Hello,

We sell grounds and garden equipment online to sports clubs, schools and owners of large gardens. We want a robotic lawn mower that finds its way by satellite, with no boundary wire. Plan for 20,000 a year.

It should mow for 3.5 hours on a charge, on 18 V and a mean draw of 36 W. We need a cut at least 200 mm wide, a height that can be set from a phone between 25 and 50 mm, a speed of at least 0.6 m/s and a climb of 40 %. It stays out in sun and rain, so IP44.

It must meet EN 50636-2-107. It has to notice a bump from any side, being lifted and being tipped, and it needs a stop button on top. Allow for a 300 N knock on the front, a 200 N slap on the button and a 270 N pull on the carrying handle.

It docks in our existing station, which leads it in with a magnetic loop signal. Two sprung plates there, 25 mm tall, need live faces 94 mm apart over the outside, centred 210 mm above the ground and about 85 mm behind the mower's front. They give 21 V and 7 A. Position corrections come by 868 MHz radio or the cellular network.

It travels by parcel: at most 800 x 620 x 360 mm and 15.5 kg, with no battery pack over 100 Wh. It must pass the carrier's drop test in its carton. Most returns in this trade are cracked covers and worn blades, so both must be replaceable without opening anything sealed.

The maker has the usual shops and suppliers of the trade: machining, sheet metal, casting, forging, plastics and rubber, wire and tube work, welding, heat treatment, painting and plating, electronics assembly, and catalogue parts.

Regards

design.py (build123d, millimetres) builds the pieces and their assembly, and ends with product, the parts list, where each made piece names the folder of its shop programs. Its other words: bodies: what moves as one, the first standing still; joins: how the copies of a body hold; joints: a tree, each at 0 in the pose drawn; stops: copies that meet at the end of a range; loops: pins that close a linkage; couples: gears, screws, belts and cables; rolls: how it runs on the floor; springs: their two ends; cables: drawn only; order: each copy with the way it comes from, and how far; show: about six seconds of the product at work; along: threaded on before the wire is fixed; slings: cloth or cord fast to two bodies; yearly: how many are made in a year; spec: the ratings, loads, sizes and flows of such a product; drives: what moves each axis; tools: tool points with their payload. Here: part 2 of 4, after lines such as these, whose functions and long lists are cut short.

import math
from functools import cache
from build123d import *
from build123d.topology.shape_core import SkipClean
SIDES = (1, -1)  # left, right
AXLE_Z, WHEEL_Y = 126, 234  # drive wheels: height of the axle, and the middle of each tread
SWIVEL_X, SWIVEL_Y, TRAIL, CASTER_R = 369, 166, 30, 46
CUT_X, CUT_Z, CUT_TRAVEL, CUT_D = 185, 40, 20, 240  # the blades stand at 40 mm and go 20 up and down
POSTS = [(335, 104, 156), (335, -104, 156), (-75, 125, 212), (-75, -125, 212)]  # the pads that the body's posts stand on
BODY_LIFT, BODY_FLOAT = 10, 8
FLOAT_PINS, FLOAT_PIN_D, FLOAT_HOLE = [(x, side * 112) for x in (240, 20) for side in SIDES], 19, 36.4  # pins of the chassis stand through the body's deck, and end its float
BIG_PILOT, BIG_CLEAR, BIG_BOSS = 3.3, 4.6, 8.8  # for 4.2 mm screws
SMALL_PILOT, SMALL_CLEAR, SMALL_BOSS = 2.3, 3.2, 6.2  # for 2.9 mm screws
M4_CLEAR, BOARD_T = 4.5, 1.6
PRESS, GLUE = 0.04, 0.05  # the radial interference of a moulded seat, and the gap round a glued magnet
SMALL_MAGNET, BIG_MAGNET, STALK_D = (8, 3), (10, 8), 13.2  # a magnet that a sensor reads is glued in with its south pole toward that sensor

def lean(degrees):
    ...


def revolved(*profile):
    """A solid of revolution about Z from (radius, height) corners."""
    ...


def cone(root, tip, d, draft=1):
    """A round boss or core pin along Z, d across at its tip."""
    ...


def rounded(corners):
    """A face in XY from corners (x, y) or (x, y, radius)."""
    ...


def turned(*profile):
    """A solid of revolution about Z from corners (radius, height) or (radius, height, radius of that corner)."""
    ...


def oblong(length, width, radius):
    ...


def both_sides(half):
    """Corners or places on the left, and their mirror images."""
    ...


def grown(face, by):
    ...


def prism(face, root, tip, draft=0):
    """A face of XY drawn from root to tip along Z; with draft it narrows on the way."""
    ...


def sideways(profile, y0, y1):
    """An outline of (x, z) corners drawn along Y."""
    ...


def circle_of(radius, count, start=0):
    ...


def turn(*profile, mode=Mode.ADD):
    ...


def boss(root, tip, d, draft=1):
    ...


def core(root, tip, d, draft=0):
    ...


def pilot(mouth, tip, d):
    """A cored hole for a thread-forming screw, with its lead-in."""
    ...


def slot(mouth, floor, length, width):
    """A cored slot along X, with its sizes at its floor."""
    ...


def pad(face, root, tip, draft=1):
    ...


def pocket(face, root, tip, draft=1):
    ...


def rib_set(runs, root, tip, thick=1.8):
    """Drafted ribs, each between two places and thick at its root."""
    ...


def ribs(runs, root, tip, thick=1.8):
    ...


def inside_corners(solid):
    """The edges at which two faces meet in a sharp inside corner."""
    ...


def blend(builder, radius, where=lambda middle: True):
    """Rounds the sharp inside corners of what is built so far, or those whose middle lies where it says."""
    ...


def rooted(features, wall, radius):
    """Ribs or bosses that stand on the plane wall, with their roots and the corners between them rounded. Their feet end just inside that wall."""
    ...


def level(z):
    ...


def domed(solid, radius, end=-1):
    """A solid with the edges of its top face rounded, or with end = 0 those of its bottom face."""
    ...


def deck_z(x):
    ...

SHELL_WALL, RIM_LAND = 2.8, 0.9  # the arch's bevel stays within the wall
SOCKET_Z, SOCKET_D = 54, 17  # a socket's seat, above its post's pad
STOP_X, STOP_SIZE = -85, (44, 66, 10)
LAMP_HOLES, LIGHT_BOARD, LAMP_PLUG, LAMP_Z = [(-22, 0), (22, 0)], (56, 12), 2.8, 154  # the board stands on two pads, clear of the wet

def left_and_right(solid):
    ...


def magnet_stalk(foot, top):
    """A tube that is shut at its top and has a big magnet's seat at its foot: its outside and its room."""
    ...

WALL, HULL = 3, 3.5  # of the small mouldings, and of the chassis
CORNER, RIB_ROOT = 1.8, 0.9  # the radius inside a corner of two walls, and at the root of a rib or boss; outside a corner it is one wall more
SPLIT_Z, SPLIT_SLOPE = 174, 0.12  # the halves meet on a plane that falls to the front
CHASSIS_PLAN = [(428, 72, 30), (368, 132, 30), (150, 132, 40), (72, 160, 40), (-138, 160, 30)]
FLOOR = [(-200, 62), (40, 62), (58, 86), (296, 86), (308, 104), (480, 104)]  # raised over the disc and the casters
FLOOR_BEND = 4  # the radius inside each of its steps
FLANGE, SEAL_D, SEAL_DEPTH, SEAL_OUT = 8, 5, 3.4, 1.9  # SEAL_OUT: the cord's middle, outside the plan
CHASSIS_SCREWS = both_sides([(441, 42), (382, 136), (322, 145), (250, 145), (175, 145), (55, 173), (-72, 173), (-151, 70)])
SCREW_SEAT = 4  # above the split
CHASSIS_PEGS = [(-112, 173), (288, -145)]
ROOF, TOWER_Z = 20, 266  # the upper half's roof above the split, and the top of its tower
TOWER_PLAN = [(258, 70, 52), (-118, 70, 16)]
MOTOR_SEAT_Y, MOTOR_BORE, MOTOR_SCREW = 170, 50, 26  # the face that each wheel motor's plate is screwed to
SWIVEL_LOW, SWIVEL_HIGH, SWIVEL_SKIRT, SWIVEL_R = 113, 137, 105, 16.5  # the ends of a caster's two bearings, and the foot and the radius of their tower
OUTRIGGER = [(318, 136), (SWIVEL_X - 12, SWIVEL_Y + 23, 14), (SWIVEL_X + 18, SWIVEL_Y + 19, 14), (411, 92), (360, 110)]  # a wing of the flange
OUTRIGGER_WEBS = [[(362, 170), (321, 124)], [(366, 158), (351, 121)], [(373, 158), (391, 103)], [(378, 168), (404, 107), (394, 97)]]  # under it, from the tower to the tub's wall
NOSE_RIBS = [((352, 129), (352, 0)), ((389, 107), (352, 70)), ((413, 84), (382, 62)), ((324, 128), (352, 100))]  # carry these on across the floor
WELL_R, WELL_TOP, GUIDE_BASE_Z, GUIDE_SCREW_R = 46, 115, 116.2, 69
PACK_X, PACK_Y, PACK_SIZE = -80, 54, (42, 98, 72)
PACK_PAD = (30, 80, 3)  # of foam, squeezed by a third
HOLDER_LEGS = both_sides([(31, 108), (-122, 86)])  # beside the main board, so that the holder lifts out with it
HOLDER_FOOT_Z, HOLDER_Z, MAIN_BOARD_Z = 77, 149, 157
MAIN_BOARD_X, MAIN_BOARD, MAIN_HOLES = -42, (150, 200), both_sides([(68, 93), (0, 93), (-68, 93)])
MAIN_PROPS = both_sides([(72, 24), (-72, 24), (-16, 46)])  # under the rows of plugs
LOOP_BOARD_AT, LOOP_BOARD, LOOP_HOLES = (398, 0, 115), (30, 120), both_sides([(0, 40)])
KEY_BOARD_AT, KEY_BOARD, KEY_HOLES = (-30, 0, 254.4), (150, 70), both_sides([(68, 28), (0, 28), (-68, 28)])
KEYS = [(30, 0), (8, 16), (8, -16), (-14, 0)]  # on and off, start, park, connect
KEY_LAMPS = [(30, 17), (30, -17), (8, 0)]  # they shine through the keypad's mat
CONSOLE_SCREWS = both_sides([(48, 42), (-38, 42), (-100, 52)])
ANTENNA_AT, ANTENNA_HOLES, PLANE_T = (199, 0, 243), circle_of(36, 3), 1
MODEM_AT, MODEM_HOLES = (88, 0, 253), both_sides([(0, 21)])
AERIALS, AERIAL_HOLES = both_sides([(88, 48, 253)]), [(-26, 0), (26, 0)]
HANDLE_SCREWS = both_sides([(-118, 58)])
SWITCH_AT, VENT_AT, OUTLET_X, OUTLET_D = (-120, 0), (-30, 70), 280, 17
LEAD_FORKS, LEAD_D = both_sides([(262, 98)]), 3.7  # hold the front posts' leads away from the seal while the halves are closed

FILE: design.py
POST_WELL, POST_WELL_D, POST_SCREW, POST_BOARD_Z, POST_SEAL = 18, 21, 17, -23, 1.15


def split_z(x):
    return SPLIT_Z - SPLIT_SLOPE * x


def on_split(places, height=0):
    return [(x, y, split_z(x) + height) for x, y in places]


def along_split(height):
    return lambda middle: abs(middle.Z - split_z(middle.X) - height) < 0.01


def split_plane(height=0):
    return Plane((0, 0, SPLIT_Z + height), x_dir=(1, 0, -SPLIT_SLOPE), z_dir=(SPLIT_SLOPE, 0, 1))


def between(face, low, high):
    """The part of an upright prism between two planes that run low and high above the split."""
    return prism(face, 90, 240) & sideways([(x, split_z(x) + h) for x, h in ((-200, low), (480, low), (480, high), (-200, high))], -250, 250)


def below_split(height):
    return sideways([(-200, 0), (480, 0), (480, split_z(480) + height), (-200, split_z(-200) + height)], -250, 250)


def chassis_plan(out=0):
    return grown(rounded(both_sides(CHASSIS_PLAN)), out)


def flange_plan(*more):
    with BuildSketch() as plan:
        add(chassis_plan(FLANGE))
        with Locations(*CHASSIS_SCREWS, *CHASSIS_PEGS):
            Circle(6.5)
        for face in more:
            add(face)
    return plan.face()


def floor_z(x):
    return next(z for x1, z in FLOOR if x <= x1)


def side_seats():
    """Each wheel motor's seat, with its Z pointing out."""
    return [Pos(0, 0, AXLE_Z) * Rot(-90 * side, 0, 0) for side in (1, -1)]


def motor_screws():
    return [(sx * MOTOR_SCREW, sy * MOTOR_SCREW) for sx in (-1, 1) for sy in (-1, 1)]


def tub(inset):
    """The lower half's outside, or what lies that far inside it, with the steps of its floor and the corners round it rounded."""
    sag, crest = FLOOR_BEND + HULL - inset, FLOOR_BEND + inset
    steps = [(x - inset / 2, z + inset, radius) for (x, z), radius in zip(FLOOR[1:-1], (sag, crest, sag, crest))]
    (rear, low), (front, high) = FLOOR[0], FLOOR[-1]
    profile = rounded([(rear, low + inset), *steps, (front, high + inset), (front, 260), (rear, 260)])
    solid = (prism(chassis_plan(-inset), 195, 55, 1) & Plane.XZ * prism(profile, -250, 250)).solid()
    edges = [edge for face in solid.faces() if face.normal_at().Z < -0.3 for edge in face.edges()]
    return solid.fillet(CORNER + HULL - inset, [edge for edge in edges if edges.count(edge) == 1])


def side_wall(inset):
    """The plane of the tub's left wall beside the wheel motor: its outside, or its inside."""
    out = Vector(0, 1, -lean(1))
    return Plane((0, CHASSIS_PLAN[-1][1] - inset, 195), x_dir=(1, 0, 0), z_dir=-out if inset else out)


def caster_tower():
    """The left one: what stands on the flange's wing, and what hangs under it with its webs."""
    place = Pos(SWIVEL_X, SWIVEL_Y) * Rot(0, 0, 90)
    runs = [Wire.make_polygon(run, close=False) for run in OUTRIGGER_WEBS]
    runs = [run.fillet_2d(6, run.vertices()[1:-1]) if len(run.edges()) > 1 else run for run in runs]
    webs = [prism(grown(Face(run.offset_2d(1.5)), 0), 132, SWIVEL_SKIRT, 0.6) for run in runs]
    foot = (place * cone(132, SWIVEL_SKIRT, 2 * SWIVEL_R - 0.5, 0.7)).fuse(*webs).solid()
    return [*rooted([place * cone(120, SWIVEL_HIGH, 2 * SWIVEL_R - 0.4)], split_plane(-SEAL_DEPTH), RIB_ROOT),
            *rooted([foot.fillet(1.2, inside_corners(foot))], -split_plane(-SEAL_DEPTH - WALL), RIB_ROOT)]


@cache
def lower_blank():
    """The lower chassis without the motor seats, which side cores form."""
    rim, rear, middle, front = -SEAL_DEPTH, *(floor_z(x) + HULL for x in (0, CUT_X, SWIVEL_X))
    mirror_runs = lambda runs: [[(x, side * y) for x, y in run] for run in runs for side in SIDES]
    on_both = lambda solids: [copy for solid in solids for copy in left_and_right(solid)]
    on_floor = lambda features, z, radius=RIB_ROOT: rooted(features, Plane.XY.offset(z), radius)
    winged = flange_plan(*(rounded([(x, side * y, *r) for x, y, *r in OUTRIGGER]) for side in SIDES))
    well, pack = Pos(CUT_X), prism(oblong(PACK_SIZE[0] + 4.8, PACK_SIZE[1] + 4.8, 7), rear - 1, rear + 9, 1) - prism(oblong(PACK_SIZE[0] + 1, PACK_SIZE[1] + 1, 5), rear + 9, rear - 1, 1)
    with SkipClean(), BuildPart() as chassis:
        add(tub(0) & below_split(rim))
        add(between(winged, rim - WALL, rim))
        blend(chassis, CORNER, along_split(rim - WALL))
        add([between(chassis_plan(outside) - chassis_plan(inside), rim - 1, 0) for inside, outside in ((-2 * HULL, SEAL_OUT - 3.2), (SEAL_OUT + 3.2, SEAL_OUT + 5))])  # the walls of the sealing groove
        blend(chassis, RIB_ROOT, along_split(rim))
        add(on_both(caster_tower()))
        add(tub(HULL), mode=Mode.SUBTRACT)
        add(rooted([(Pos(place) * cone(rim - 1, 2, BIG_BOSS)).split(split_plane(), Keep.BOTTOM) for place in on_split(CHASSIS_SCREWS + CHASSIS_PEGS)], split_plane(rim), RIB_ROOT))
        add(rooted([Pos(place) * cone(rim - 1, -13.5, BIG_BOSS - 0.4) for place in on_split(CHASSIS_SCREWS)], -split_plane(rim - WALL), RIB_ROOT))
        with Locations(*on_split(CHASSIS_SCREWS)):
            pilot(0, -11, BIG_PILOT)
        near, far = (Vector(peg) for peg in on_split(CHASSIS_PEGS))
        with Locations(near):
            pilot(0, -4.6, 4.3)
        with Locations(Plane(far, x_dir=(far.X - near.X, far.Y - near.Y, 0), z_dir=(0, 0, 1))):  # the halves shrink unequally
            slot(1, -4.6, 5.8, 4.3)
        with Locations(*both_sides([(SWIVEL_X, SWIVEL_Y)])):  # two seats for bearings 6000 in each caster's tower
            seat = 13 - PRESS
            turn((0, SWIVEL_SKIRT), (13.5, SWIVEL_SKIRT), (13.3, SWIVEL_LOW), (seat, SWIVEL_LOW + 0.5), (seat, SWIVEL_LOW + 8), (11.6, SWIVEL_LOW + 8), (11.8, SWIVEL_HIGH - 8), (seat, SWIVEL_HIGH - 8), (seat, SWIVEL_HIGH - 0.5), (13.5, SWIVEL_HIGH), (0, SWIVEL_HIGH), mode=Mode.SUBTRACT)
        with BuildPart():
            add([solid for rib in rib_set(mirror_runs(NOSE_RIBS), front - 1, 119, 2.8) for solid in on_floor([rib], front)])
            add(on_floor([Pos(LOOP_BOARD_AT[:2]) * Pos(hole) * cone(front - 1, LOOP_BOARD_AT[2], SMALL_BOSS) for hole in LOOP_HOLES], front))
            add(on_floor([well * cone(middle - 1, WELL_TOP, 2 * (WELL_R + WALL))], middle, CORNER))  # the cutting unit's well
            add(on_floor([well * solid for solid in (*rib_set(zip(circle_of(WELL_R + 1, 8), circle_of(96, 8)), middle - 1, middle + 8),
                                                     *(Pos(place) * cone(middle - 1, GUIDE_BASE_Z, BIG_BOSS - 0.4, 0.6) for place in circle_of(GUIDE_SCREW_R, 4, 45)))], middle))
            add(on_floor(rib_set([((x, -156), (x, 156)) for x in (-46, -14, 8)] + [((-134, y), (45, y)) for y in (-138, -116, 116, 138)], rear - 1, rear + 9, 2.4), rear))  # carry the wheels' load across the floor
            add(on_both(rooted(rib_set([((x, 158), (x, 147)) for x in (-104, -36, 34)], rear - 1, AXLE_Z + 24, 3), side_wall(HULL), WALL / 2)))
            add(on_both(on_floor([Pos(PACK_X, PACK_Y) * pack], rear, 0.6)))
            add(on_floor([Pos(place) * cone(rear - 1, top, BIG_BOSS) for places, top in ((HOLDER_LEGS, HOLDER_FOOT_Z), (HANDLE_SCREWS, rear + 10.5)) for place in places], rear))
            add(tub(HULL / 2), mode=Mode.INTERSECT)
        with Locations(well):
            with Locations(*circle_of(GUIDE_SCREW_R, 4, 45)):
                pilot(GUIDE_BASE_Z, GUIDE_BASE_Z - 11.5, BIG_PILOT)
                core(middle - HULL - 1, GUIDE_BASE_Z - 14, BIG_PILOT, 0.6)
            core(middle - 5, WELL_TOP + 1, 2 * WELL_R, 1)
        with Locations(*HOLDER_LEGS):
            pilot(HOLDER_FOOT_Z, rear + 0.2, BIG_PILOT)
        with Locations(*HANDLE_SCREWS):
            pilot(floor_z(0), rear + 8, BIG_PILOT)
        with Locations(LOOP_BOARD_AT[:2]), Locations(*LOOP_HOLES):
            pilot(LOOP_BOARD_AT[2], floor_z(400) + 2.2, SMALL_PILOT)
        with Locations(SWITCH_AT):
            pocket(Face.make_rect(12.8, 19.1), 60, 66, 0)
        with Locations(VENT_AT):
            core(60, 66, 12)
    return chassis.part


def make_lower_chassis():
    seat, wall = side_seats()[0], side_wall(0)
    bosses = [seat * Pos(place) * cone(157.5, MOTOR_SEAT_Y, BIG_BOSS) for place in motor_screws()]
    blank = lower_blank()
    with SkipClean(), BuildPart() as chassis:
        add(blank)
        add([copy for solid in (*rooted([seat * cone(157.5, MOTOR_SEAT_Y, 61)], wall, RIB_ROOT), *rooted(bosses, wall, RIB_ROOT)) for copy in left_and_right(solid)])
        with Locations(*side_seats()):
            with Locations(*motor_screws()):
                pilot(MOTOR_SEAT_Y, 158.9, BIG_PILOT)
            add(motor_bore(), mode=Mode.SUBTRACT)
    return chassis.part


def motor_bore():
    """The opening for a wheel motor, with the rebate of its O-ring, 50 x 2.5."""
    return turned((0, 153), (MOTOR_BORE / 2, 153), (MOTOR_BORE / 2 + 0.2, MOTOR_SEAT_Y - 2), (28.2, MOTOR_SEAT_Y - 2, 0.5), (28.2, MOTOR_SEAT_Y + 1), (0, MOTOR_SEAT_Y + 1))


def outlet_z():
    return split_z(OUTLET_X) + ROOF + 2


def make_upper_chassis():
    tower, ceiling, roof = rounded(both_sides(TOWER_PLAN)), TOWER_Z - HULL, split_plane(ROOF - WALL / 2)
    pins = [(Pos(x, y), split_z(x), deck_z(x) + BODY_LIFT + 5) for x, y in FLOAT_PINS]
    mounts = ((KEY_BOARD_AT, KEY_HOLES, BOARD_T), (MODEM_AT, MODEM_HOLES, BOARD_T), (ANTENNA_AT, ANTENNA_HOLES, PLANE_T), *((place, AERIAL_HOLES, BOARD_T) for place in AERIALS))
    flange = between(flange_plan(), 0, WALL)
    with SkipClean(), BuildPart() as chassis:
        add(domed(prism(chassis_plan(0.4), 115, 220, 1) & below_split(ROOF), CORNER + HULL) - below_split(0))
        add(flange)
        add(domed(prism(tower, 140, TOWER_Z, 2), CORNER + HULL) - below_split(ROOF - 1))
        add([(Pos(post) * prism(oblong(52, 35, 14), -14, 0, 2)).split(roof) for post in POSTS[2:]])
        add([(place * domed(cone(root, top, FLOAT_PIN_D, 1.5), WALL)).split(roof) for place, root, top in pins])
        with Locations((STOP_X, 0, TOWER_Z)):  # guides the stop button's stem
            boss(-1, STOP_GUIDE, STOP_GUIDE_D, 0.6)
        blend(chassis, CORNER, lambda middle: middle.Z > split_z(middle.X) + WALL - 0.01)
        add([(Pos(post) * prism(oblong(52, 35, 14), -14, 0, 2)).split(roof) for post in POSTS[:2]])  # the front pads and the outlet's run out into the roof
        add((Pos(OUTLET_X) * cone(outlet_z() - 8, outlet_z(), 33)).split(roof))
        with BuildPart(mode=Mode.SUBTRACT) as room:
            add(domed(prism(chassis_plan(0.4 - HULL), 115, 220, 1) & below_split(ROOF - HULL), CORNER))
            add(domed(prism(grown(tower, -HULL), 140, ceiling, 2), CORNER))
            add([place * domed(cone(root + 10, top - WALL, FLOAT_PIN_D - 2 * WALL, 1.5), CORNER) for place, root, top in pins])
            blend(room, CORNER + HULL)
        with Locations(*on_split(CHASSIS_SCREWS)):
            boss(1.5, SCREW_SEAT, 10)
            core(-2, 6, BIG_CLEAR)
        with Locations(*on_split(CHASSIS_PEGS)):
            turn((0, 1), (2, 1), (2, -2.5), (1.4, -3.5), (0, -3.5))
        with Locations(*CONSOLE_SCREWS):
            boss(ceiling + 1, TOWER_Z - 13.5, BIG_BOSS - 0.4)
        for (x, y, z), holes, thickness in mounts:
            with Locations((x, y)), Locations(*holes):
                boss(ceiling + 1, z + thickness, SMALL_BOSS - 0.4)
        blend(chassis, RIB_ROOT, level(ceiling))
        with Locations(*POSTS):  # a pad with a well for the plunger, and two bosses that take the cap's screws from above and the sensor board's from below
            add(domed(prism(oblong(46.6, 29.6, 11.3), -17, -WALL, 2), WALL / 2), mode=Mode.SUBTRACT)
            pocket(oblong(47, 29, 12.5), 2, 0, 0)
            boss(-1, -POST_WELL - 2.4, POST_WELL_D + 4.4, 0.6)
            ribs([((-POST_SCREW, 0), (POST_SCREW, 0))], -1, -POST_WELL - 1.5, 4.4)
            with Locations((-POST_SCREW, 0), (POST_SCREW, 0)):
                boss(-1, POST_BOARD_Z, BIG_BOSS - 1.6, 0.6)
                pilot(0, -11, BIG_PILOT)
                pilot(POST_BOARD_Z, POST_BOARD_Z + 9, SMALL_PILOT)
            core(0, -POST_WELL, POST_WELL_D, 0.6)
            core(0, -POST_SEAL, 25.2)  # for an O-ring 22 x 1.5
        with Locations((OUTLET_X, 0)):
            core(outlet_z() - 10, outlet_z() - WALL, 27.4, 1)
            core(outlet_z() - 4, outlet_z() + 1, OUTLET_D + 0.3)
        with Locations(*CONSOLE_SCREWS):
            pilot(TOWER_Z, TOWER_Z - 11, BIG_PILOT)
        for (x, y, z), holes, thickness in mounts:
            with Locations((x, y)), Locations(*holes):
                pilot(z + thickness, z + 10.5, SMALL_PILOT)
                core(z + 10, ceiling + 1.5, SMALL_PILOT - 0.3, 0.6)
        with Locations(*KEYS):
            core(ceiling - 1, TOWER_Z + 1, 7)
        with Locations(*KEY_LAMPS):
            core(ceiling - 1, TOWER_Z + 1, 4)
        with Locations((STOP_X, 0, TOWER_Z)):  # a slit lets air and water out of the stem's guide
            core(STOP_GUIDE + 1, 0, STALK_D + 0.3, 0.6)
            with Locations((-STOP_GUIDE_D / 2, 0)):
                slot(STOP_GUIDE + 1, 0, 9, 2)
        with Locations(*on_split(LEAD_FORKS, ROOF - HULL)):
            ribs([((-3, y), (3, y)) for side in SIDES for y in [side * (LEAD_D / 2 + 1)]], 1.5, -10, 2.2)
    return chassis.part


def make_sealing_cord():
    """Lies in the plane of the split, about that plane's origin."""
    stretch = math.hypot(1, SPLIT_SLOPE)
    path = grown(rounded(both_sides([(x * stretch, y, r) for x, y, r in CHASSIS_PLAN])), SEAL_OUT).outer_wire()
    with BuildPart() as cord:
        with BuildSketch(Plane(path @ 0, z_dir=path % 0)):
            Circle(SEAL_D / 2)
        sweep(path=path)
    return cord.part


def make_board_holder():
    """Carries the main board, and holds both batteries down."""
    wall, top, pack_top = 2.5, HOLDER_Z + 2.5, floor_z(0) + HULL + PACK_SIZE[2]
    with BuildPart() as holder:
        with BuildSketch(Plane.XY.offset(HOLDER_Z)):
            with Locations((-47.5, 0)):
                RectangleRounded(170, 214, 10)
            with Locations(HOLDER_LEGS[0], HOLDER_LEGS[-1]):
                Circle(10.5)
        extrude(amount=wall)
        ribs([((-120, side * 104.5), (18, side * 104.5)) for side in SIDES], top - 1, top + 10, 2.2)
        half = PACK_SIZE[0] / 2 + 1.6
        ribs([((x, -100), (x, 100)) for x in (PACK_X - half, PACK_X + half)], HOLDER_Z + 1, pack_top - 6, 2)
        with Locations(*HOLDER_LEGS):
            add(domed(cone(HOLDER_Z + 1, HOLDER_FOOT_Z, 14.4), 2, 0))
        with Locations(*both_sides([(PACK_X, PACK_Y)])):
            ribs([((-half, y), (half, y)) for y in (-33, -11, 11, 33)], HOLDER_Z + 1, pack_top + PACK_PAD[2] - 1)
        blend(holder, wall / 2)
        with Locations((MAIN_BOARD_X, 0)), Locations(*MAIN_HOLES):
            boss(top - 1, MAIN_BOARD_Z, SMALL_BOSS)
        with Locations((MAIN_BOARD_X, 0)), Locations(*MAIN_PROPS):
            boss(top - 1, MAIN_BOARD_Z, 3)
        blend(holder, 0.6, level(top))
        with Locations((MAIN_BOARD_X, 0)), Locations(*MAIN_HOLES):
            pilot(MAIN_BOARD_Z, HOLDER_Z - 0.5, SMALL_PILOT)
        with Locations(*HOLDER_LEGS):
            add(domed(cone(top, HOLDER_FOOT_Z + wall, 9.6, 1), 0.7, 0), mode=Mode.SUBTRACT)
            core(HOLDER_FOOT_Z - 1, HOLDER_FOOT_Z + 4, BIG_CLEAR)
        with Locations((-22, 0)):
            pocket(oblong(50, 60, 10), HOLDER_Z - 1, top + 1, 0)  # lets the board's heat down into the tub
    return holder.part


def make_handle():
    """A channel under the tail, open upward."""
    (x, y), top = HANDLE_SCREWS[0], floor_z(0)
    with BuildPart() as handle:
        def plan(z, half, end, corner):
            bar = x - 56
            return Pos(0, 0, z) * rounded(both_sides([(bar - half, y + half, 14 + half), (end + half, y + half, corner), (end + half, y - half, corner), (bar + half, y - half, 14 - half)])).outer_wire()
        add(domed(Solid.make_loft([plan(top, 10, x, 9.4), plan(top - 14, 9.5, x, 9)], ruled=True), 2, 0))
        add(domed(Solid.make_loft([plan(top, 7.2, x - 16.8, 2), plan(top - 11.2, 6.8, x - 16.8, 2)], ruled=True), 1.4, 0), mode=Mode.SUBTRACT)
        ribs([((x - 64, place), (x - 48, place)) for place in (-30, 0, 30)], top - 12, top - 1)
        blend(handle, 0.7, lambda middle: middle.Z < top - 1.1)
        with Locations(*HANDLE_SCREWS):
            add(domed(cone(top - 14, top - WALL, 13.6, 2), WALL / 2), mode=Mode.SUBTRACT)
            core(top - 4, top + 1, BIG_CLEAR)
        with Locations(*((x - 56, place) for place in (-45, -15, 15, 45))):  # drains
            core(top - 15, top - 10, 4)
    return handle.part


# ---------------------------------------------------------------- stop button and keypad, on the tower's top
STOP_TRAVEL, STOP_LIP, STOP_TOP, STOP_RIB_Z = 8, 20, 51.5, 38.5  # heights above the tower; the button trips after 2 mm
STOP_GUIDE, STOP_GUIDE_D, STOP_STEM_Z, STOP_SLOPE = 39, 18.6, STOP_TRAVEL + 0.5, 4  # the top falls to the rear, as the panel round it does
PAD_T, PAD_SIZE, PAD_X = 1.2, (68, 56, 8), 8
PAD_RIM, PAD_RIM_SQUEEZE = (1.4, 0.6, 3.2), 0.8  # the rim that seals the mat on the chassis: width at root and tip, and free height; the console presses nothing else
PAD_FRAME = (3.4, 3.4, 5.8)  # the console's stiff frame over that rim: how far it reaches outside and inside the mat's edge, and its top


def pad_outline(out=0):
    length, width, radius = PAD_SIZE
    return Pos(PAD_X) * oblong(length + 2 * out, width + 2 * out, radius + out)


def make_console():
    length, width, radius = STOP_SIZE
    (outside, inside, frame_top), (rim_root, _, rim_top) = PAD_FRAME, PAD_RIM
    with BuildPart() as console:
        with Locations((-30, 0)):
            pad(oblong(172, 120, 12), 0, WALL, 0)
        with Locations((STOP_X, 0)):
            add(domed(prism(oblong(length + 13.4, width + 13.4, radius + 6.7), 1, STOP_LIP + 2.5, 1), WALL))
            blend(console, WALL / 2)
            add(domed(prism(oblong(length + 8.2, width + 8.2, radius + 4.1), 0, STOP_LIP, 1), RIB_ROOT), mode=Mode.SUBTRACT)
            pocket(oblong(length + 2, width + 2, radius + 1), STOP_LIP - 1, STOP_LIP + 4, 0)  # keeps the button in, and leaves its guiding to the stem
        with Locations((STOP_X - length / 2 - 5, 0)):  # a drain
            pocket(Face.make_rect(10, 10), -1, 1.6, 5)
        with BuildPart() as frame:
            pad(pad_outline(outside), WALL - 1, frame_top)
            pocket(pad_outline(-inside), frame_top, WALL - 1)
            fillet(frame.faces().sort_by(Axis.Z)[-1].edges(), WALL / 2)
        blend(console, RIB_ROOT, lambda middle: level(WALL)(middle) and middle.X > STOP_X / 2)
        with BuildPart(mode=Mode.SUBTRACT):  # the room of the keypad's mat and rim
            pad(pad_outline(0.3), 0, rim_top - PAD_RIM_SQUEEZE)
            pocket(pad_outline(-rim_root - 0.3), rim_top, PAD_T + 0.1)
        with Locations(*KEYS):
            core(-1, WALL + 1, 15)
        with Locations(*KEY_LAMPS):
            core(-1, WALL + 1, 4)
        with Locations(*CONSOLE_SCREWS):
            core(-1, WALL + 1, BIG_CLEAR)
    return console.part


def make_stop_button():
    length, width, radius = STOP_SIZE
    crown = lambda depth: Plane((0, 0, STOP_TOP - depth), z_dir=(-lean(STOP_SLOPE), 0, 1))
    with BuildPart() as button:
        pad(oblong(length, width, radius), STOP_LIP - 1, STOP_TOP + 3, 0.6)
        split(bisect_by=crown(0), keep=Keep.BOTTOM)
        fillet(button.faces().sort_by(Axis.Z)[-1].edges(), 3)
        pad(oblong(length + 5.6, width + 5.6, radius + 2.8), STOP_LIP - 2.5, STOP_LIP, 0)
        blend(button, 0.8)  # stays inside the console's opening
        add(domed(prism(oblong(length - 5, width - 5, radius - 2.5), STOP_LIP - 2.5, STOP_TOP, 0.6).split(crown(3), Keep.BOTTOM), 1.4), mode=Mode.SUBTRACT)
        clear, x, y = STOP_GUIDE_D / 2 + 0.8, length / 2 + 0.2, width / 2 + 0.2
        stem, room = magnet_stalk(STOP_STEM_Z, STOP_TOP - 3.4)
        add(stem.split(crown(1.2), Keep.BOTTOM))
        blend(button, 1.2)
        with BuildPart():
            ribs([run for side in SIDES for run in (((side * clear, 0), (side * (x - 2), 0)), ((0, side * clear), (0, side * (y - 2))))], STOP_TOP + 1, STOP_RIB_Z, 1.6)  # the spring bears on these
            split(bisect_by=crown(1.2), keep=Keep.BOTTOM)
        blend(button, 0.7)
        ribs([run for side in SIDES for run in (((side * x, -10), (side * x, 10)), ((-10, side * y), (10, side * y)))], STOP_LIP - 2, STOP_TRAVEL, 2.2)  # four feet land on the chassis
        blend(button, 1.2, level(STOP_LIP - 2.5))
        add(domed(room, 1.4), mode=Mode.SUBTRACT)
    return button.part


def make_keypad():
    """Hollow silicone keys; a peg under each stands 0.5 over its 5 mm switch."""
    reach = KEY_BOARD_AT[2] + BOARD_T + 5.5 - TOWER_Z
    root, tip, height = PAD_RIM
    flank = (root - tip) / 2
    taper = math.degrees(math.atan2(flank, height - PAD_T))
    with BuildPart() as keypad:
        pad(pad_outline(), 0, PAD_T, 0)
        pad(pad_outline(), PAD_T, height, taper)
        pocket(pad_outline(flank - root), height, PAD_T, taper)
        with Locations(*KEYS):
            turn((0, 1), (7, 1), (6.6, 5.4), (6, 6), (0, 6))
            turn((2, -1), (6, -1), (5.6, 3.5), (2.2, 3.5), mode=Mode.SUBTRACT)
            boss(3.6, reach, 4.2)
    return keypad.part


# ---------------------------------------------------------------- the four posts that carry the body
STEM_D, SPIGOT_D, BEND_SPRING, BALL_Z, BALL_D = 12, 10.2, (12, 40), 56, 12
PLUNGER_FOOT = -POST_WELL + 2
CAP_GROOVE, CAP_LIP = (11, WALL, 5.6), (12, 7)  # the boot's lower bead lies in this groove (radius, foot, top), under a lip (radius, top)
HEAD_GROOVE, HEAD_LIP = (10, BEND_SPRING[1] + 1.3, BEND_SPRING[1] + 3.1), 11  # its upper bead lies between two lips of this radius; the upper lip keeps the gate's stub off the groove
BOOT_WALL, BOOT_STRETCH, BOOT_FOLDS = 1.55, 0.5, (10, 14.2, 5)  # wall and stretch are radial; the folds' inside: least and largest radius, and their number
SPIGOT_LUGS, LUG_HEIGHT = [(1, 5), (-1, 3.2)], 0.7  # (side, distance from the spring's end)


def spigot_lugs(end, way):
    """Two pieces of a thread on a spigot. The spring is screwed over them, and its closed end coil is then caught behind them."""
    root, reach = SPIGOT_D / 2 - 0.6, 0.6 + LUG_HEIGHT
    return [Plane((side * root, 0, end + way * z), x_dir=(0, 1, 0), z_dir=(side, 0, 0)) * prism(Face.make_rect(4.6, 2.3), 0, reach, 35) for side, z in SPIGOT_LUGS]

@cache
def post_plunger_blank():
    flange, shoulder = POST_WELL_D / 2 - 0.25, BEND_SPRING[0]
    with BuildPart() as plunger:
        turn((0, -POST_WELL), (flange, -POST_WELL), (flange, PLUNGER_FOOT - 0.05), (STEM_D / 2, PLUNGER_FOOT), (STEM_D / 2, 0), (STEM_D / 2 - 0.15, shoulder), (SPIGOT_D / 2, shoulder),
             (SPIGOT_D / 2, shoulder + 6.2), (4.4, shoulder + 7), (0, shoulder + 7.2))
        add(spigot_lugs(shoulder, 1))
        with Locations((0, flange - 0.6)):  # a flat keeps the gate's stub off the well's wall
            pocket(rounded([(-6, -0.2), (0, 0), (6, -0.2), (6, 2), (-6, 2)]), -POST_WELL - 1, PLUNGER_FOOT + 1, 0)
    return plunger.part


def post_plunger_pin():
    """Forms the foot, the magnet's seat and the bore."""
    seat, step = SMALL_MAGNET[0] / 2 + GLUE, SMALL_MAGNET[1] - POST_WELL
    return revolved((0, -60), (POST_WELL_D / 2 - 1.2, -60), (POST_WELL_D / 2 - 1.2, -POST_WELL), (seat, -POST_WELL), (seat, step), (3.5, step), (3, 16.5), (0, 16.5))


def make_post_plunger():
    with BuildPart() as plunger:
        add(post_plunger_blank())
        add(post_plunger_pin(), mode=Mode.SUBTRACT)
    return plunger.part


@cache
def post_cap_blank():
    lip, top = CAP_LIP
    with BuildPart() as cap:
        pad(oblong(46, 27.4, 12), 0, WALL, 0)
        turn((9, 1), (lip, 1), (lip, top - 0.5), (lip - 0.5, top), (9.1, top))  # the boot's seat
        boss(1, PLUNGER_FOOT + BODY_LIFT, 16)  # guides the plunger, and ends its lift
        core(PLUNGER_FOOT + BODY_LIFT, WALL, STEM_D + 0.3, 0.6)
        with Locations((-POST_SCREW, 0), (POST_SCREW, 0)):
            core(-1, 4, BIG_CLEAR)
    return cap.part


def make_post_cap():
    (root, foot, top), (lip, _) = CAP_GROOVE, CAP_LIP
    with BuildPart() as cap:
        add(post_cap_blank())
        turn((root, foot), (lip + 1, foot), (lip + 1, top), (root, top), mode=Mode.SUBTRACT)
    return cap.part


@cache
def post_head_blank():
    low, neck = BEND_SPRING[1], math.sqrt((BALL_D / 2) ** 2 - 16)
    root, foot, top = HEAD_GROOVE
    with BuildPart() as head:
        with BuildSketch(Plane.XZ):
            with BuildLine():
                Polyline((0, BALL_Z + BALL_D / 2), (0, low - 7), (4.4, low - 7), (SPIGOT_D / 2, low - 6), (SPIGOT_D / 2, low), (8, low + 0.1), (HEAD_LIP, low + 0.2), (HEAD_LIP, foot - 0.1),
                         (root, foot), (root, top), (HEAD_LIP, top + 0.1), (HEAD_LIP, low + 4.8), (4.6, low + 5), (4, low + 6.5), (4, BALL_Z - neck))
                RadiusArc((4, BALL_Z - neck), (0, BALL_Z + BALL_D / 2), -BALL_D / 2)
            make_face()
        revolve(axis=Axis.Z)
        add(spigot_lugs(low, -1))
    return head.part


def post_head_pin():
    return cone(BEND_SPRING[1] - 40, BALL_Z + 2.5, 4.6, 0.6)


def make_post_head():
    with BuildPart() as head:
        add(post_head_blank())
        add(post_head_pin(), mode=Mode.SUBTRACT)
    return head.part


def folds(low, high, inner, outer, count):
    """The corners of a bellows' wall, from its foot to its head."""
    return [(outer if k % 2 else inner, low + (high - low) * k / (2 * count)) for k in range(2 * count + 1)]


def boot_lines():
    """The post boot's inside and outside; a bead at each end is stretched into its groove, and the deep folds follow the lift."""
    (cap_r, cap_foot, cap_top), (cap_lip, seat_top), (head_r, head_foot, head_top) = CAP_GROOVE, CAP_LIP, HEAD_GROOVE
    lower, upper = cap_r - BOOT_STRETCH, head_r - BOOT_STRETCH
    middle = [(cap_lip, seat_top + 0.2), *folds(seat_top + 3, BEND_SPRING[1] - 3, *BOOT_FOLDS), (HEAD_LIP, BEND_SPRING[1] - 0.4)]
    wall = [(r + BOOT_WALL, z) for r, z in middle]
    return ([(lower, cap_foot + 0.1), (lower, cap_top - 0.1), (cap_lip, cap_top - 0.1), *middle, (HEAD_LIP, head_foot + 0.1), (upper, head_foot + 0.1), (upper, head_top - 0.1)],
            [(lower + 2, cap_foot + 0.1), (cap_lip + BOOT_WALL, cap_top - 0.1), *wall, (HEAD_LIP + BOOT_WALL, head_top - 0.1)])


def make_post_boot():
    inside, outside = boot_lines()
    with BuildPart() as boot:
        turn(*inside, *outside[::-1])
    return boot.part


def socket_outside():
    low, high = SOCKET_Z, SOCKET_Z + SHELL_WALL
    return [(9, low - 3), (12, low - 2.2), (12, low), (SOCKET_D / 2, low), (SOCKET_D / 2, high), (9.8, high), (9.8, high + 2), (7.4, high + 5), (4, BALL_Z + 8)]


def socket_room():
    """The ball's seat, and the lip that the ball is pressed past; in TPU of 95 Shore A it holds about 130 N dry and 80 N wet."""
    r, lip = BALL_D / 2 + 0.1, BALL_D / 2 - 0.8
    drop = math.sqrt(r ** 2 - lip ** 2)
    with BuildPart() as room:
        with BuildSketch(Plane.XZ):
            with BuildLine():
                Polyline((0, BALL_Z + r), (0, SOCKET_Z - 30), (7.5, SOCKET_Z - 30), (7.2, SOCKET_Z - 3), (lip, BALL_Z - drop))
                RadiusArc((lip, BALL_Z - drop), (0, BALL_Z + r), -r)
            make_face()
        revolve(axis=Axis.Z)
    return room.part


def socket_blank():
    return revolved((0, SOCKET_Z - 3), *socket_outside(), (0, BALL_Z + 8))


def make_post_socket():
    with BuildPart() as socket:
        add(socket_blank())
        add(socket_room(), mode=Mode.SUBTRACT)
    return socket.part


LIFT_SPRING = {"wire": 0.7, "outer": 18.4, "active_coils": 2.5, "free_length": 20, "fitted_length": -PLUNGER_FOOT}
BEND_COIL = {"wire": 2.8, "outer": 15.6, "active_coils": 5, "free_length": 28.2, "fitted_length": BEND_SPRING[1] - BEND_SPRING[0]}
STOP_SPRING = {"wire": 1.5, "outer": 24, "active_coils": 5, "free_length": 46, "fitted_length": STOP_RIB_Z}


def coil(spring):
    outer, length = spring["outer"] / 2, spring["fitted_length"]
    with BuildPart() as tube:
        turn((outer - spring["wire"], 0), (outer, 0), (outer, length), (outer - spring["wire"], length))
    return tube.part


def make_lift_spring():
    return coil(LIFT_SPRING)


def make_post_spring():
    return coil(BEND_COIL)


def make_stop_spring():
    return coil(STOP_SPRING)


# ---------------------------------------------------------------- circuit boards and antennas
POST_BOARD, POST_BOARD_SHIFT, POST_BOARD_HOLES = (44, 52), 15, [(-POST_SCREW, 0), (POST_SCREW, 0)]
MAIN_PLUGS = {"left wheel": (66, 68), "cutting motor": (66, 20), "height motor": (66, -22), "right wheel": (66, -56), "left battery": (6, 80), "right battery": (6, -80),
              "main switch": (-8, -42), "charging": (-20, 84), "front left post": (44, 92), "front right post": (44, -92), "rear left post": (-46, 88), "rear right post": (-46, -88),
              "keypad": (-67, 0), "modem": (-67, 30), "receiver": (-67, -30), "loop": (-67, -60), "body": (-67, 60)}
POST_PLUG, LOOP_PLUG, KEY_PLUG = (0, 22), (-8, 0), (-30, 31)


def board(size, holes, shift=0):
    with BuildPart() as laminate:
        with BuildSketch():
            with Locations((0, shift)):
                RectangleRounded(*size, 2)
            with Locations(*holes):
                Circle(SMALL_CLEAR / 2, mode=Mode.SUBTRACT)
        extrude(amount=BOARD_T)
    return laminate.part


def make_main_board():
    return board(MAIN_BOARD, MAIN_HOLES)


def make_keypad_board():
    return board(KEY_BOARD, KEY_HOLES)


def make_loop_board():
    return board(LOOP_BOARD, LOOP_HOLES)


def make_post_board():
    return board(POST_BOARD, POST_BOARD_HOLES, POST_BOARD_SHIFT)


def make_lamp_board():
    return board(LIGHT_BOARD, LAMP_HOLES)


PLANE_D, PLANE_LEAD = 88, (-18, 0, 10)  # the receiver's plug passes this hole


def make_ground_plane():
    with BuildPart() as plane:
        with BuildSketch():
            Circle(PLANE_D / 2)
            with Locations(*ANTENNA_HOLES):
                Circle(SMALL_CLEAR / 2, mode=Mode.SUBTRACT)
            with Locations(PLANE_LEAD[:2]):
                Circle(PLANE_LEAD[2] / 2, mode=Mode.SUBTRACT)
        extrude(amount=PLANE_T)
    return plane.part


def make_satellite_receiver():
    with BuildPart() as receiver:
        turn((0, 0), (26, 0), (26, 9), (21, 15), (0, 15))
    return receiver.part


def make_modem():
    with BuildPart() as modem:
        add(board((36, 50), MODEM_HOLES))
        pad(oblong(28, 30, 1), 1, 5, 0)
    return modem.part


def make_strip_antenna():
    return board((60, 14), AERIAL_HOLES)


def make_battery():
    """Ten 18650 cells and their protection board in a case."""
    with BuildPart() as pack:
        pad(oblong(*PACK_SIZE[:2], 6), 0, PACK_SIZE[2], 0)
        chamfer(pack.edges().group_by(Axis.Z)[0], 1.5)
    return pack.part


def make_pack_pad():
    with BuildPart() as foam:
        pad(Face.make_rect(*PACK_PAD[:2]), 0, PACK_PAD[2], 0)
    return foam.part


def make_main_switch():
    """A sealed rocker for a 19.1 x 12.8 panel hole, with its two spring wings."""
    with BuildPart() as switch:
        add(sideways([(-10.1, -HULL), (10.1, -HULL), (9.4, -9), (-9.4, -9)], -3, 3))
        pad(Face.make_rect(21, 15), 0, 2, 0)
        pad(Face.make_rect(19, 12.7), 0, -11, 0)
        pad(Face.make_rect(7.8, 4.8), -11, -17.1, 0)
        add(sideways([(-8.3, 2), (8.3, 2), (8.3, 5.1), (0, 3.1), (-8.3, 3)], -5, 5))
    return switch.part


def make_vent():
    with BuildPart() as vent:
        turn((3, -7), (5.4, -7), (6.5, -HULL), (6, -HULL), (6, 0), (8.5, 0), (8.5, 4), (7, 5.5), (0, 5.5), (0, 3), (3, 3))
    return vent.part


OUTLET_THREAD, PLUG_TOP = (19, 1, 3, 13), 52  # (diameter, pitch, from, to)


def make_harness_socket():
    d, _, flange, top = OUTLET_THREAD
    with BuildPart() as socket:
        turn((0, -12), (OUTLET_D / 2, -12), (OUTLET_D / 2, 0), (12.5, 0), (12.5, flange), (d / 2, flange), (d / 2, top), (0, top))
    return socket.part


def make_socket_nut():
    with BuildPart() as nut:
        pad(hexagon(22), 0, -4.5, 0)
        core(0, -4.5, OUTLET_D)
    return nut.part


def make_harness_plug():
    d, _, flange, top = OUTLET_THREAD
    with BuildPart() as plug:
        turn((0, top), (d / 2, top), (d / 2, flange + 2), (12.5, flange + 2), (12.5, 19), (9.5, 20), (9.5, 42), (6, PLUG_TOP), (0, PLUG_TOP))
    return plug.part


HARNESS_D, CLIP_HEIGHT = 7, 6


def make_cable_clip():
    with BuildPart() as clip:
        turn((0, -7), (1.5, -7), (2.8, -SHELL_WALL), (2.25, -SHELL_WALL), (2.25, 0), (5, 0), (5, 1.6), (0, 1.6))
        with BuildSketch(Plane.XZ), Locations((0, CLIP_HEIGHT)):
            Circle(HARNESS_D / 2 + 1.4)
            Circle(HARNESS_D / 2, mode=Mode.SUBTRACT)
        extrude(amount=2.5, both=True)
    return clip.part


# ---------------------------------------------------------------- wheel drives: Z runs out along the axle from the mower's middle
GEARBOX_D, GEARBOX_Y, MOTOR_Y = 42, 122, 70
GEARBOX_SCREWS = circle_of(17.5, 4, 45)
PLATE_T, WHEEL_BEARING_Y = 3.5, 181
SHAFT_D, HUB_Y, HUB_AF, WEB_Y, WEB_T = 12, 198, 24, 222, 3
SEAT_D, SEAT_AF, SHAFT_END = 10, 8.2, WEB_Y + 15  # the hub's seat has two flats
# The bearing 6801 slides on, so no press loads the gearbox. The wheel nut clamps hub, spacer and inner ring against the journal's shoulder.
JOURNAL_D, SLIDE_FIT, SPACER_D, SPACER_Y = 14, 0.02, 15, WHEEL_BEARING_Y + 5  # the spacer is an inner ring IR 12 x 15 x 12, and the lip seal runs on it


def make_wheel_motor():
    """The case, windings and Hall sensors of a 42 mm brushless motor."""
    with BuildPart() as stator:
        turn((0, MOTOR_Y), (20, MOTOR_Y), (21, MOTOR_Y + 1), (21, GEARBOX_Y), (2.55, GEARBOX_Y), (2.55, GEARBOX_Y - 6), (11.5, GEARBOX_Y - 6), (11.5, MOTOR_Y + 12), (2.55, MOTOR_Y + 12), (2.55, MOTOR_Y + 4), (0, MOTOR_Y + 4))
    return stator.part


def make_wheel_rotor():
    """The magnet rotor, with the gearbox's sun pinion on its shaft."""
    with BuildPart() as rotor:
        turn((0, MOTOR_Y + 4.1), (2.5, MOTOR_Y + 4.1), (2.5, MOTOR_Y + 12.2), (11, MOTOR_Y + 12.2), (11, GEARBOX_Y - 6.2), (2.5, GEARBOX_Y - 6.2), (2.5, GEARBOX_Y + 2), (5, GEARBOX_Y + 2), (5, GEARBOX_Y + 11), (0, GEARBOX_Y + 11))
    return rotor.part


def make_gearbox():
    face = MOTOR_SEAT_Y
    with BuildPart() as housing:
        turn((17, GEARBOX_Y), (GEARBOX_D / 2, GEARBOX_Y), (GEARBOX_D / 2, face), (8.9, face), (8.9, face + 2), (JOURNAL_D / 2 + 0.05, face + 2), (JOURNAL_D / 2 + 0.05, face - 11), (17, face - 11))
        with Locations(*GEARBOX_SCREWS):
            core(face, face - 8, 4)
    return housing.part


def make_wheel_shaft():
    """The gearbox's planet carriers and output shaft, with a shoulder for the bearing, a seat for the hub and an M8 end."""
    r, step = (SHAFT_D - SLIDE_FIT) / 2, HUB_Y - 0.5
    with BuildPart() as shaft:
        turn((5.3, GEARBOX_Y + 0.2), (16.7, GEARBOX_Y + 0.2), (16.7, MOTOR_SEAT_Y - 11.2), (JOURNAL_D / 2, MOTOR_SEAT_Y - 11.2), (JOURNAL_D / 2, WHEEL_BEARING_Y), (r, WHEEL_BEARING_Y), (r, step - 0.4), (r - 0.4, step),
             (SEAT_D / 2, step), (SEAT_D / 2, WEB_Y - 2), (4, WEB_Y - 1), (4, SHAFT_END - 0.8), (3.2, SHAFT_END), (0, SHAFT_END), (0, GEARBOX_Y + 12), (5.3, GEARBOX_Y + 12))
        with Locations(*circle_of(SEAT_AF / 2 + 2, 2)):
            pocket(Face.make_rect(4, SHAFT_D), step, WEB_Y, 0)
    return shaft.part


def make_motor_plate():
    face, seat = MOTOR_SEAT_Y, WHEEL_BEARING_Y
    with BuildPart() as plate:
        pad(oblong(66, 66, 7), face, face + PLATE_T, 1)
        turn((22.4, face + 1), (MOTOR_BORE / 2 - 0.1, face + 1), (MOTOR_BORE / 2 - 0.1, face - 2), (24.3, face - 3), (22.6, face - 3))  # pilot
        boss(face + 1, seat + 10, 26.8, 0.6)
        ribs(zip(circle_of(12, 4), circle_of(30, 4)), face + 1, face + 10, 2.2)
        turn((0, face), (9, face), (9.15, seat), (10.5 - PRESS, seat), (10.5 - PRESS, seat + 5), (10.95, seat + 5.3), (11, seat + 9.5), (11.5, seat + 10), (0, seat + 10), mode=Mode.SUBTRACT)  # seat of a bearing 6801 and its lip seal
        with Locations(*GEARBOX_SCREWS, *motor_screws()):
            core(face - 1, face + 5, BIG_CLEAR)
    return plate.part


def make_lip_seal():
    with BuildPart() as seal:
        turn((SPACER_D / 2 - 0.15, 1.5), (8.4, 0.5), (9, 2.6), (9.8, 2.6), (9.8, 0), (11.12, 0), (11.12, 4), (8.4, 4), (SPACER_D / 2 - 0.15, 2.2))
    return seal.part


def make_wheel_spacer():
    bore, r, length = SHAFT_D / 2, SPACER_D / 2, HUB_Y - SPACER_Y
    with BuildPart() as spacer:
        turn((bore, 0), (r - 0.3, 0), (r, 0.8), (r, length - 0.8), (r - 0.3, length), (bore, length))
    return spacer.part


def hub_bore():
    with BuildSketch() as bore:
        Circle(SEAT_D / 2 + 0.04)
        Rectangle(SEAT_AF + 0.08, SHAFT_D, mode=Mode.INTERSECT)
    return bore.face()


def hexagon(across_flats, radius=0):
    return rounded([(*p, radius) if radius else p for p in circle_of(across_flats / math.sqrt(3), 6)])


def make_wheel_hub():
    with BuildPart() as hub:
        pad(hexagon(HUB_AF, 2), HUB_Y, WEB_Y, 0)
        pocket(hub_bore(), HUB_Y, WEB_Y, 0)
    return hub.part


# ---------------------------------------------------------------- drive wheels: Z runs out from the middle of the tread
TREAD_HALF, TREAD_R, RIM_R, LIP_R = 21, 122, 116.5, 105
DISH_R, DISH_FOOT_R, DISH_HUB_R, DISH_Z, FACE_Z, SPOKE_Z = 93, 79, 24, 3, 20, 18
SPOKES, SPOKE_W, SPOKE_LEAN, SPOKE_ROOT, WHEEL_WALL = 6, 27, 14, 1, 3.5
LUGS, LUG_W, TABS, TAB_PEG_R, TAB_PEG_D = 20, 6.5, 3, 98, 5
TAB_PROUD, TAB_RUN_OUT = 1.6, 15  # a tab runs out into the tyre's side at this angle, clear of the floating fender
NUT_WELL, CAP_R = 30, 25
RIM_LINE = [(RIM_R + 0.4, -TREAD_HALF), (RIM_R, SPOKE_Z - 2), (RIM_R - 2, SPOKE_Z), (LIP_R + 2, SPOKE_Z), (LIP_R - 0.8, FACE_Z)]  # bevelled under the tyre
CAP_ARMS, CAP_CATCH = [Rot(0, 0, 90 + 120 * k) for k in range(3)], 10  # three barbed arms snap through windows in the wheel


def spoke_bars(width, top, reach, *radius):
    """Six ridges with leaning flanks; with a radius, their upper edges are round."""
    flare = (top + 4) * lean(SPOKE_LEAN)
    bar = Plane.YZ * prism(rounded([(-width / 2 - flare, -4), (width / 2 + flare, -4), (width / 2, top, *radius), (-width / 2, top, *radius)]), 0, reach)
    return [Rot(0, 0, 360 * k / SPOKES) * bar for k in range(SPOKES)]


def spoke_valleys():
    """The rooms between the spokes, with the spokes' roots bevelled so that they leave no notch."""
    top = 2 * FACE_Z - DISH_Z
    with BuildPart() as rooms:
        add(turned((0, top), (2 * DISH_R - DISH_FOOT_R, top), (DISH_FOOT_R, DISH_Z, CORNER), (DISH_FOOT_R - 5, DISH_Z, 6), (DISH_HUB_R, SPOKE_Z - 1), (0, SPOKE_Z - 1)))
        add(spoke_bars(SPOKE_W - 2 * (top - SPOKE_Z) * lean(SPOKE_LEAN), top, RIM_R), mode=Mode.SUBTRACT)
    flanks = lambda room: room.faces().filter_by(lambda face: abs(face.normal_at().Z + math.sin(math.radians(SPOKE_LEAN))) < 0.001)
    return [room.chamfer(SPOKE_ROOT, None, [edge for edge in flanks(room).edges() if edge.center().Z < top - 0.01]) for room in rooms.solids()]


@cache
def make_wheel():
    web, w, shelf = WEB_Y - WHEEL_Y, WHEEL_WALL, SPOKE_Z
    valleys, bars = spoke_valleys(), spoke_bars(SPOKE_W - 1.6 * w, SPOKE_Z - w, DISH_R + 4, CORNER)
    with BuildPart() as wheel:
        add(turned((0, -TREAD_HALF), *RIM_LINE, (DISH_R - 0.5, FACE_Z), (DISH_R - 2.5, SPOKE_Z, CORNER), (0, SPOKE_Z)))
        add(valleys, mode=Mode.SUBTRACT)
        with BuildPart(mode=Mode.SUBTRACT):  # the back follows the face
            add(turned((0, -TREAD_HALF), (RIM_R - w + 0.4, -TREAD_HALF), (RIM_R - w, shelf - w, CORNER), (LIP_R + 1, shelf - w), (LIP_R - 2, FACE_Z - w), (DISH_R + 2, FACE_Z - w), (DISH_R + 0.5, FACE_Z - w - 0.8),
                       (DISH_FOOT_R + 1.2, DISH_Z - w), (DISH_FOOT_R - 5.4, DISH_Z - w), (DISH_HUB_R, SPOKE_Z - 1 - w), (0, SPOKE_Z - 1 - w)))
            add(bars)
        hub = Rot(0, 0, 30) * prism(hexagon(NUT_WELL + 2 * w + 0.2, 13), SPOKE_Z - 1.5, web, 0.6), prism(hexagon(HUB_AF + 6, 4), web + 1, HUB_Y + 2 - WHEEL_Y, 0.6)
        add(rooted([*hub, *rib_set(zip(circle_of(16.5, SPOKES), circle_of(DISH_R - 3, SPOKES)), SPOKE_Z - 1.5, -10, 2.4)], -Plane.XY.offset(SPOKE_Z - w), 1.2))
        pocket(hexagon(HUB_AF + 0.52, 2), HUB_Y + 2 - WHEEL_Y, web, 0.6)
        well = NUT_WELL / 2
        add(turned((0, SPOKE_Z), (well + 1, SPOKE_Z), (well, SPOKE_Z - 1.5), (well - 0.3, web + WEB_T, CORNER), (0, web + WEB_T)), mode=Mode.SUBTRACT)
        core(web - 1, web + WEB_T + 1, 8.6)
        with Locations(*(way * Pos(CAP_R - 1.2) for way in CAP_ARMS)):
            pad(Face.make_rect(7.2, 10), SPOKE_Z - 3, CAP_CATCH)
            pocket(Face.make_rect(2.9, 5.8), SPOKE_Z + 1, CAP_CATCH - 1, 0.6)
        with Locations(*circle_of(TAB_PEG_R, TABS, 60)):
            core(FACE_Z - 4, FACE_Z + 1, TAB_PEG_D)
    return wheel.part


def make_tyre():
    """The tread is moulded over the wheel."""
    with BuildPart() as tyre:
        add(turned(*RIM_LINE[::-1], (TREAD_R - 0.4, -TREAD_HALF), (TREAD_R, 0), (TREAD_R - 0.4, TREAD_HALF), (LIP_R - 0.4, TREAD_HALF)))
        height = AXLE_Z - TREAD_R
        lug = Pos(TREAD_R - 1.5 + (height + 1.5) / 2, 0) * Face.make_rect(height + 1.5, LUG_W)
        add([Rot(0, 0, 240 + (k + row / 2) * 360 / LUGS) * prism(lug, 0, (TREAD_HALF - 1.5) * (1 - 2 * row), 0.8) for k in range(LUGS) for row in (0, 1)])
        polar = lambda r, a: (r * math.cos(math.radians(a)), r * math.sin(math.radians(a)))
        tab = rounded([polar(130, -19), polar(130, 19), polar(LIP_R, 14.5), (*polar(88, 6.5), 3), (*polar(88, -6.5), 3), polar(LIP_R, -14.5)])
        edge, foot, above = TREAD_R - 0.5, TREAD_HALF - 0.2, 24
        tab = prism(tab, SPOKE_Z, TREAD_HALF + TAB_PROUD) & revolved((0, SPOKE_Z), (edge, SPOKE_Z), (edge, foot), (edge - (above - foot) / lean(TAB_RUN_OUT), above), (0, above))
        add([Rot(0, 0, 60 + 360 * k / TABS) * tab for k in range(TABS)])
        with Locations(*circle_of(TAB_PEG_R, TABS, 60)):  # pegs carry the torque from the wheel
            boss(FACE_Z + 1, FACE_Z - WHEEL_WALL, TAB_PEG_D, 0)
        add(make_wheel(), mode=Mode.SUBTRACT)
    return tyre.part


def make_hub_cap():
    wall, top, finger_top = 1.8, SPOKE_Z + 9, SPOKE_Z + 6
    finger = lambda less: rounded([(10, -9.5 + less), (49 - less, -6.5 + less, 2.5 - less), (49 - less, 6.5 - less, 2.5 - less), (10, 9.5 - less)])
    with BuildPart() as cap:
        turn((0, SPOKE_Z), (CAP_R, SPOKE_Z), (23.5, top - 1), (22.5, top), (0, top + 0.6))
        add([Rot(0, 0, 120 * k) * prism(finger(0), SPOKE_Z, finger_top, 5) for k in range(3)])
        turn((0, SPOKE_Z), (CAP_R - wall, SPOKE_Z), (23.4 - wall, top - wall), (0, top + 0.6 - wall), mode=Mode.SUBTRACT)
        add([Rot(0, 0, 120 * k) * prism(finger(wall), SPOKE_Z, finger_top - wall, 5) for k in range(3)], mode=Mode.SUBTRACT)
        arm = revolved((CAP_R - wall, SPOKE_Z), (CAP_R, SPOKE_Z), (CAP_R + 0.1, CAP_CATCH), (CAP_R + 0.75, CAP_CATCH - 0.65), (CAP_R - 0.4, CAP_CATCH - 3.5), (CAP_R - 1.3, CAP_CATCH - 3.5))
        arm &= Pos(CAP_R) * prism(Face.make_rect(8, 5.4), SPOKE_Z, CAP_CATCH - 4, 3)
        add([way * arm for way in CAP_ARMS])
    return cap.part


# ---------------------------------------------------------------- casters
ROD_D, ROD_BEND, STEM_TOP, STEM_BOW, STEM_SIDE, AXLE_END = 10, 12, 142, 97, 38, -22
CASTER_HALF, CASTER_SEAT, CASTER_WALL = 23, 13, 2.5
CASTER_HUB = (13, 11.2)  # the radii of the hub's flat end
SEAM_MELT, SEAM_LEAD, SEAM_DEPTH = 0.3, 0.5, 2.5  # the seam's shear joint, as moulded: what the tongue melts off the groove's wall, the lead-in, and the groove's depth with room for the flash
GROOVE_D, GROOVE_W, CIRCLIP_T = 9.6, 1.1, 1  # for circlips DIN 471 10 x 1: one carries the lower swivel bearing, one takes the wheel's side thrust
SWIVEL_GROOVE, AXLE_GROOVE = SWIVEL_LOW - CIRCLIP_T, CASTER_SEAT + 5 + CIRCLIP_T  # z and y of the flank that each bears on
CIRCLIP_SEATS = [Pos(0, 0, SWIVEL_GROOVE), Pos(-TRAIL, AXLE_GROOVE, CASTER_R) * Rot(90, 0, 0)]


def stem_corners():
    return [(0, 0, STEM_TOP), (0, 0, STEM_BOW), (-TRAIL, STEM_SIDE, STEM_BOW), (-TRAIL, STEM_SIDE, CASTER_R), (-TRAIL, AXLE_END, CASTER_R)]


def make_caster_stem():
    with BuildPart() as stem:
        with BuildLine() as path:
            FilletPolyline(*stem_corners(), radius=ROD_BEND)
        with BuildSketch(Plane.XY.offset(STEM_TOP)):
            Circle(ROD_D / 2)
        sweep(path=path.line)
        chamfer([edge for face in stem.faces().filter_by(GeomType.PLANE) for edge in face.edges()], 0.5)
        with Locations(*CIRCLIP_SEATS):
            turn((GROOVE_D / 2, 0), (ROD_D, 0), (ROD_D, GROOVE_W), (GROOVE_D / 2, GROOVE_W), mode=Mode.SUBTRACT)
    return stem.part


def caster_half(tongue):
    """Half a caster wheel, with a seat for a bearing 6800; the halves are welded at a stepped seam."""
    r, w, seat = CASTER_R, CASTER_WALL, CASTER_SEAT
    step = r - 1.3
    groove = [(r - w - 0.05, SEAM_DEPTH), (step - SEAM_MELT, SEAM_DEPTH), (step - SEAM_MELT, SEAM_LEAD + SEAM_MELT), (step + 0.05, SEAM_LEAD), (step + 0.05, 0)]
    seam = [(r - w, -2), (step, -2), (step, 0)] if tongue else groove
    with BuildPart() as half:
        with BuildSketch(Plane.XZ):
            with BuildLine():
                ThreePointArc((r, 0), (r - 0.7, 7), (r - 2.6, 14))
                ThreePointArc((r - 2.6, 14), (r - 4, 16.4), (r - 6.5, 17.8))
                Polyline((r - 6.5, 17.8), *((hub, CASTER_HALF) for hub in CASTER_HUB), (11, seat + 5), (9.5 - PRESS, seat + 5), (9.5 - PRESS, seat), (8, seat), (8, seat - 2.5), (12.2, seat - 2.5), (13.4, CASTER_HALF - w),
                         (r - 7.2, 15.3), (r - 5, 13), (r - 3.2, 7), *seam, (r, 0))
            make_face()
        revolve(axis=Axis.Z)
    return half.part


def make_outer_caster_half():
    return caster_half(True)


def make_inner_caster_half():
    return caster_half(False)


def make_circlip():
    """Without its eyes"""
    with BuildPart() as clip:
        with BuildSketch():
            Circle(6.4)
            Circle(GROOVE_D / 2, mode=Mode.SUBTRACT)
            with Locations((6, 0)):
                Rectangle(4, 1.5, mode=Mode.SUBTRACT)
        extrude(amount=CIRCLIP_T)
    return clip.part


def make_push_on_clip():
    with BuildPart() as clip:
        turn((ROD_D / 2 - 0.02, 0), (6.3, 0), (9.2, 1), (9.2, 1.4), (ROD_D / 2 - 0.02, 1.4))
    return clip.part


def make_axle_cap():
    with BuildPart() as cap:
        turn((ROD_D / 2 - 0.02, 0), (6.3, 0), (10.4, 1), (10.4, 4.2), (7, 5.4), (0, 5.8), (0, 4.4), (ROD_D / 2 - 0.02, 4.4))
    return cap.part


# ---------------------------------------------------------------- the cutting unit, about its own axis
BLADES, BLADE, BLADE_HOLE, BLADE_PIVOT, BLADE_BEVEL = 5, (35, 18, 0.6), 6.2, 9, 15
BLADE_R = round(math.sqrt((CUT_D / 2) ** 2 - (BLADE[1] / 2) ** 2) - BLADE[0] + BLADE_PIVOT, 1)
DISC_Z, DISC_R, DISC_SEAT = CUT_Z + 1, 102, CUT_Z + 14
DISC_SCREWS, SKID_SCREWS, MOTOR_SCREWS = circle_of(18, 3), circle_of(18, 3, 60), circle_of(19, 4, 45)
SKID_Z, SKID_D, SKID_T, SKID_HOLE = CUT_Z - 4, 166, 1.5, 21
SKID_DISH, SKID_BEND = [(25, 0), (72, -5), (SKID_D / 2, -0.5)], 8  # (radius, height) on its underside: a stiff cone, and a rim that turns up to ride over roots
CUP_Z, CUP_TOP, CUP_R = CUT_Z + 28, CUT_Z + 138, 30  # the carrier's cup; CUP_R is its inside
LIP_T, LIP_SQUEEZE, CLAMP_T = 1.2, 0.3, 1.5  # the bellows' lower lip as clamped, and what it is squeezed by
UPPER_LIP_T, LIP_BEAD, BEAD_SQUEEZE = 0.9, (1.1, 0.3), 0.5  # a narrow bead presses its upper lip onto the well's rim: width at root and tip
MOTOR_SEAL_R, MOTOR_SEAL_DEPTH = 24, 1.55  # for an O-ring 46 x 2
ROD_R, ROD_LENGTH, EAR_LENGTH, SCREW_X = 44, 90, 30, -48
GUIDE_WAY, STEADY_WAY = Rot(0, 0, 145), Rot(0, 0, 325)  # the guiding rod stands 28 from the height screw, less than the ear's length; the other only keeps the carrier from turning
GUIDE_ROD, STEADY_ROD, BUSH = GUIDE_WAY * Pos(ROD_R), STEADY_WAY * Pos(ROD_R), (8, 10, 10)  # two bushes: bore, outside, length
HOME_R, HOME_WAY, HOME_POST, HOME_SCREWS = 42, Rot(0, 0, 240), 9, both_sides([(0, 10.5)])  # a switch on the housing sees the carrier's magnet 3 mm before the upper stop
HOME_AT, HOME_SIZE = HOME_WAY * Pos(HOME_R), (11, 28, 3)
BASE_TOP = GUIDE_BASE_Z + WALL
HOUSING_Z = BASE_TOP + ROD_LENGTH
ROD_ROOM = 1  # over the rods' ends, for the length tolerance of ISO 2338 pins
NUT_SCREWS = both_sides([(SCREW_X, 11)])
HEIGHT_MOTOR_SCREWS = both_sides([(SCREW_X, 8.5)])
CUT_SHAFT_D, CUT_MOTOR_LENGTH = 8, 56
SHOULDER = 1.2  # a blade swings free on its screw's shoulder, which seats on brass
INSERT_AF, INSERT_BODY, INSERT_FLANGE = 7, 7, (10, 1)  # the insert goes right through the disc: its hexagon takes the driver's torque, its flange the blade's pull
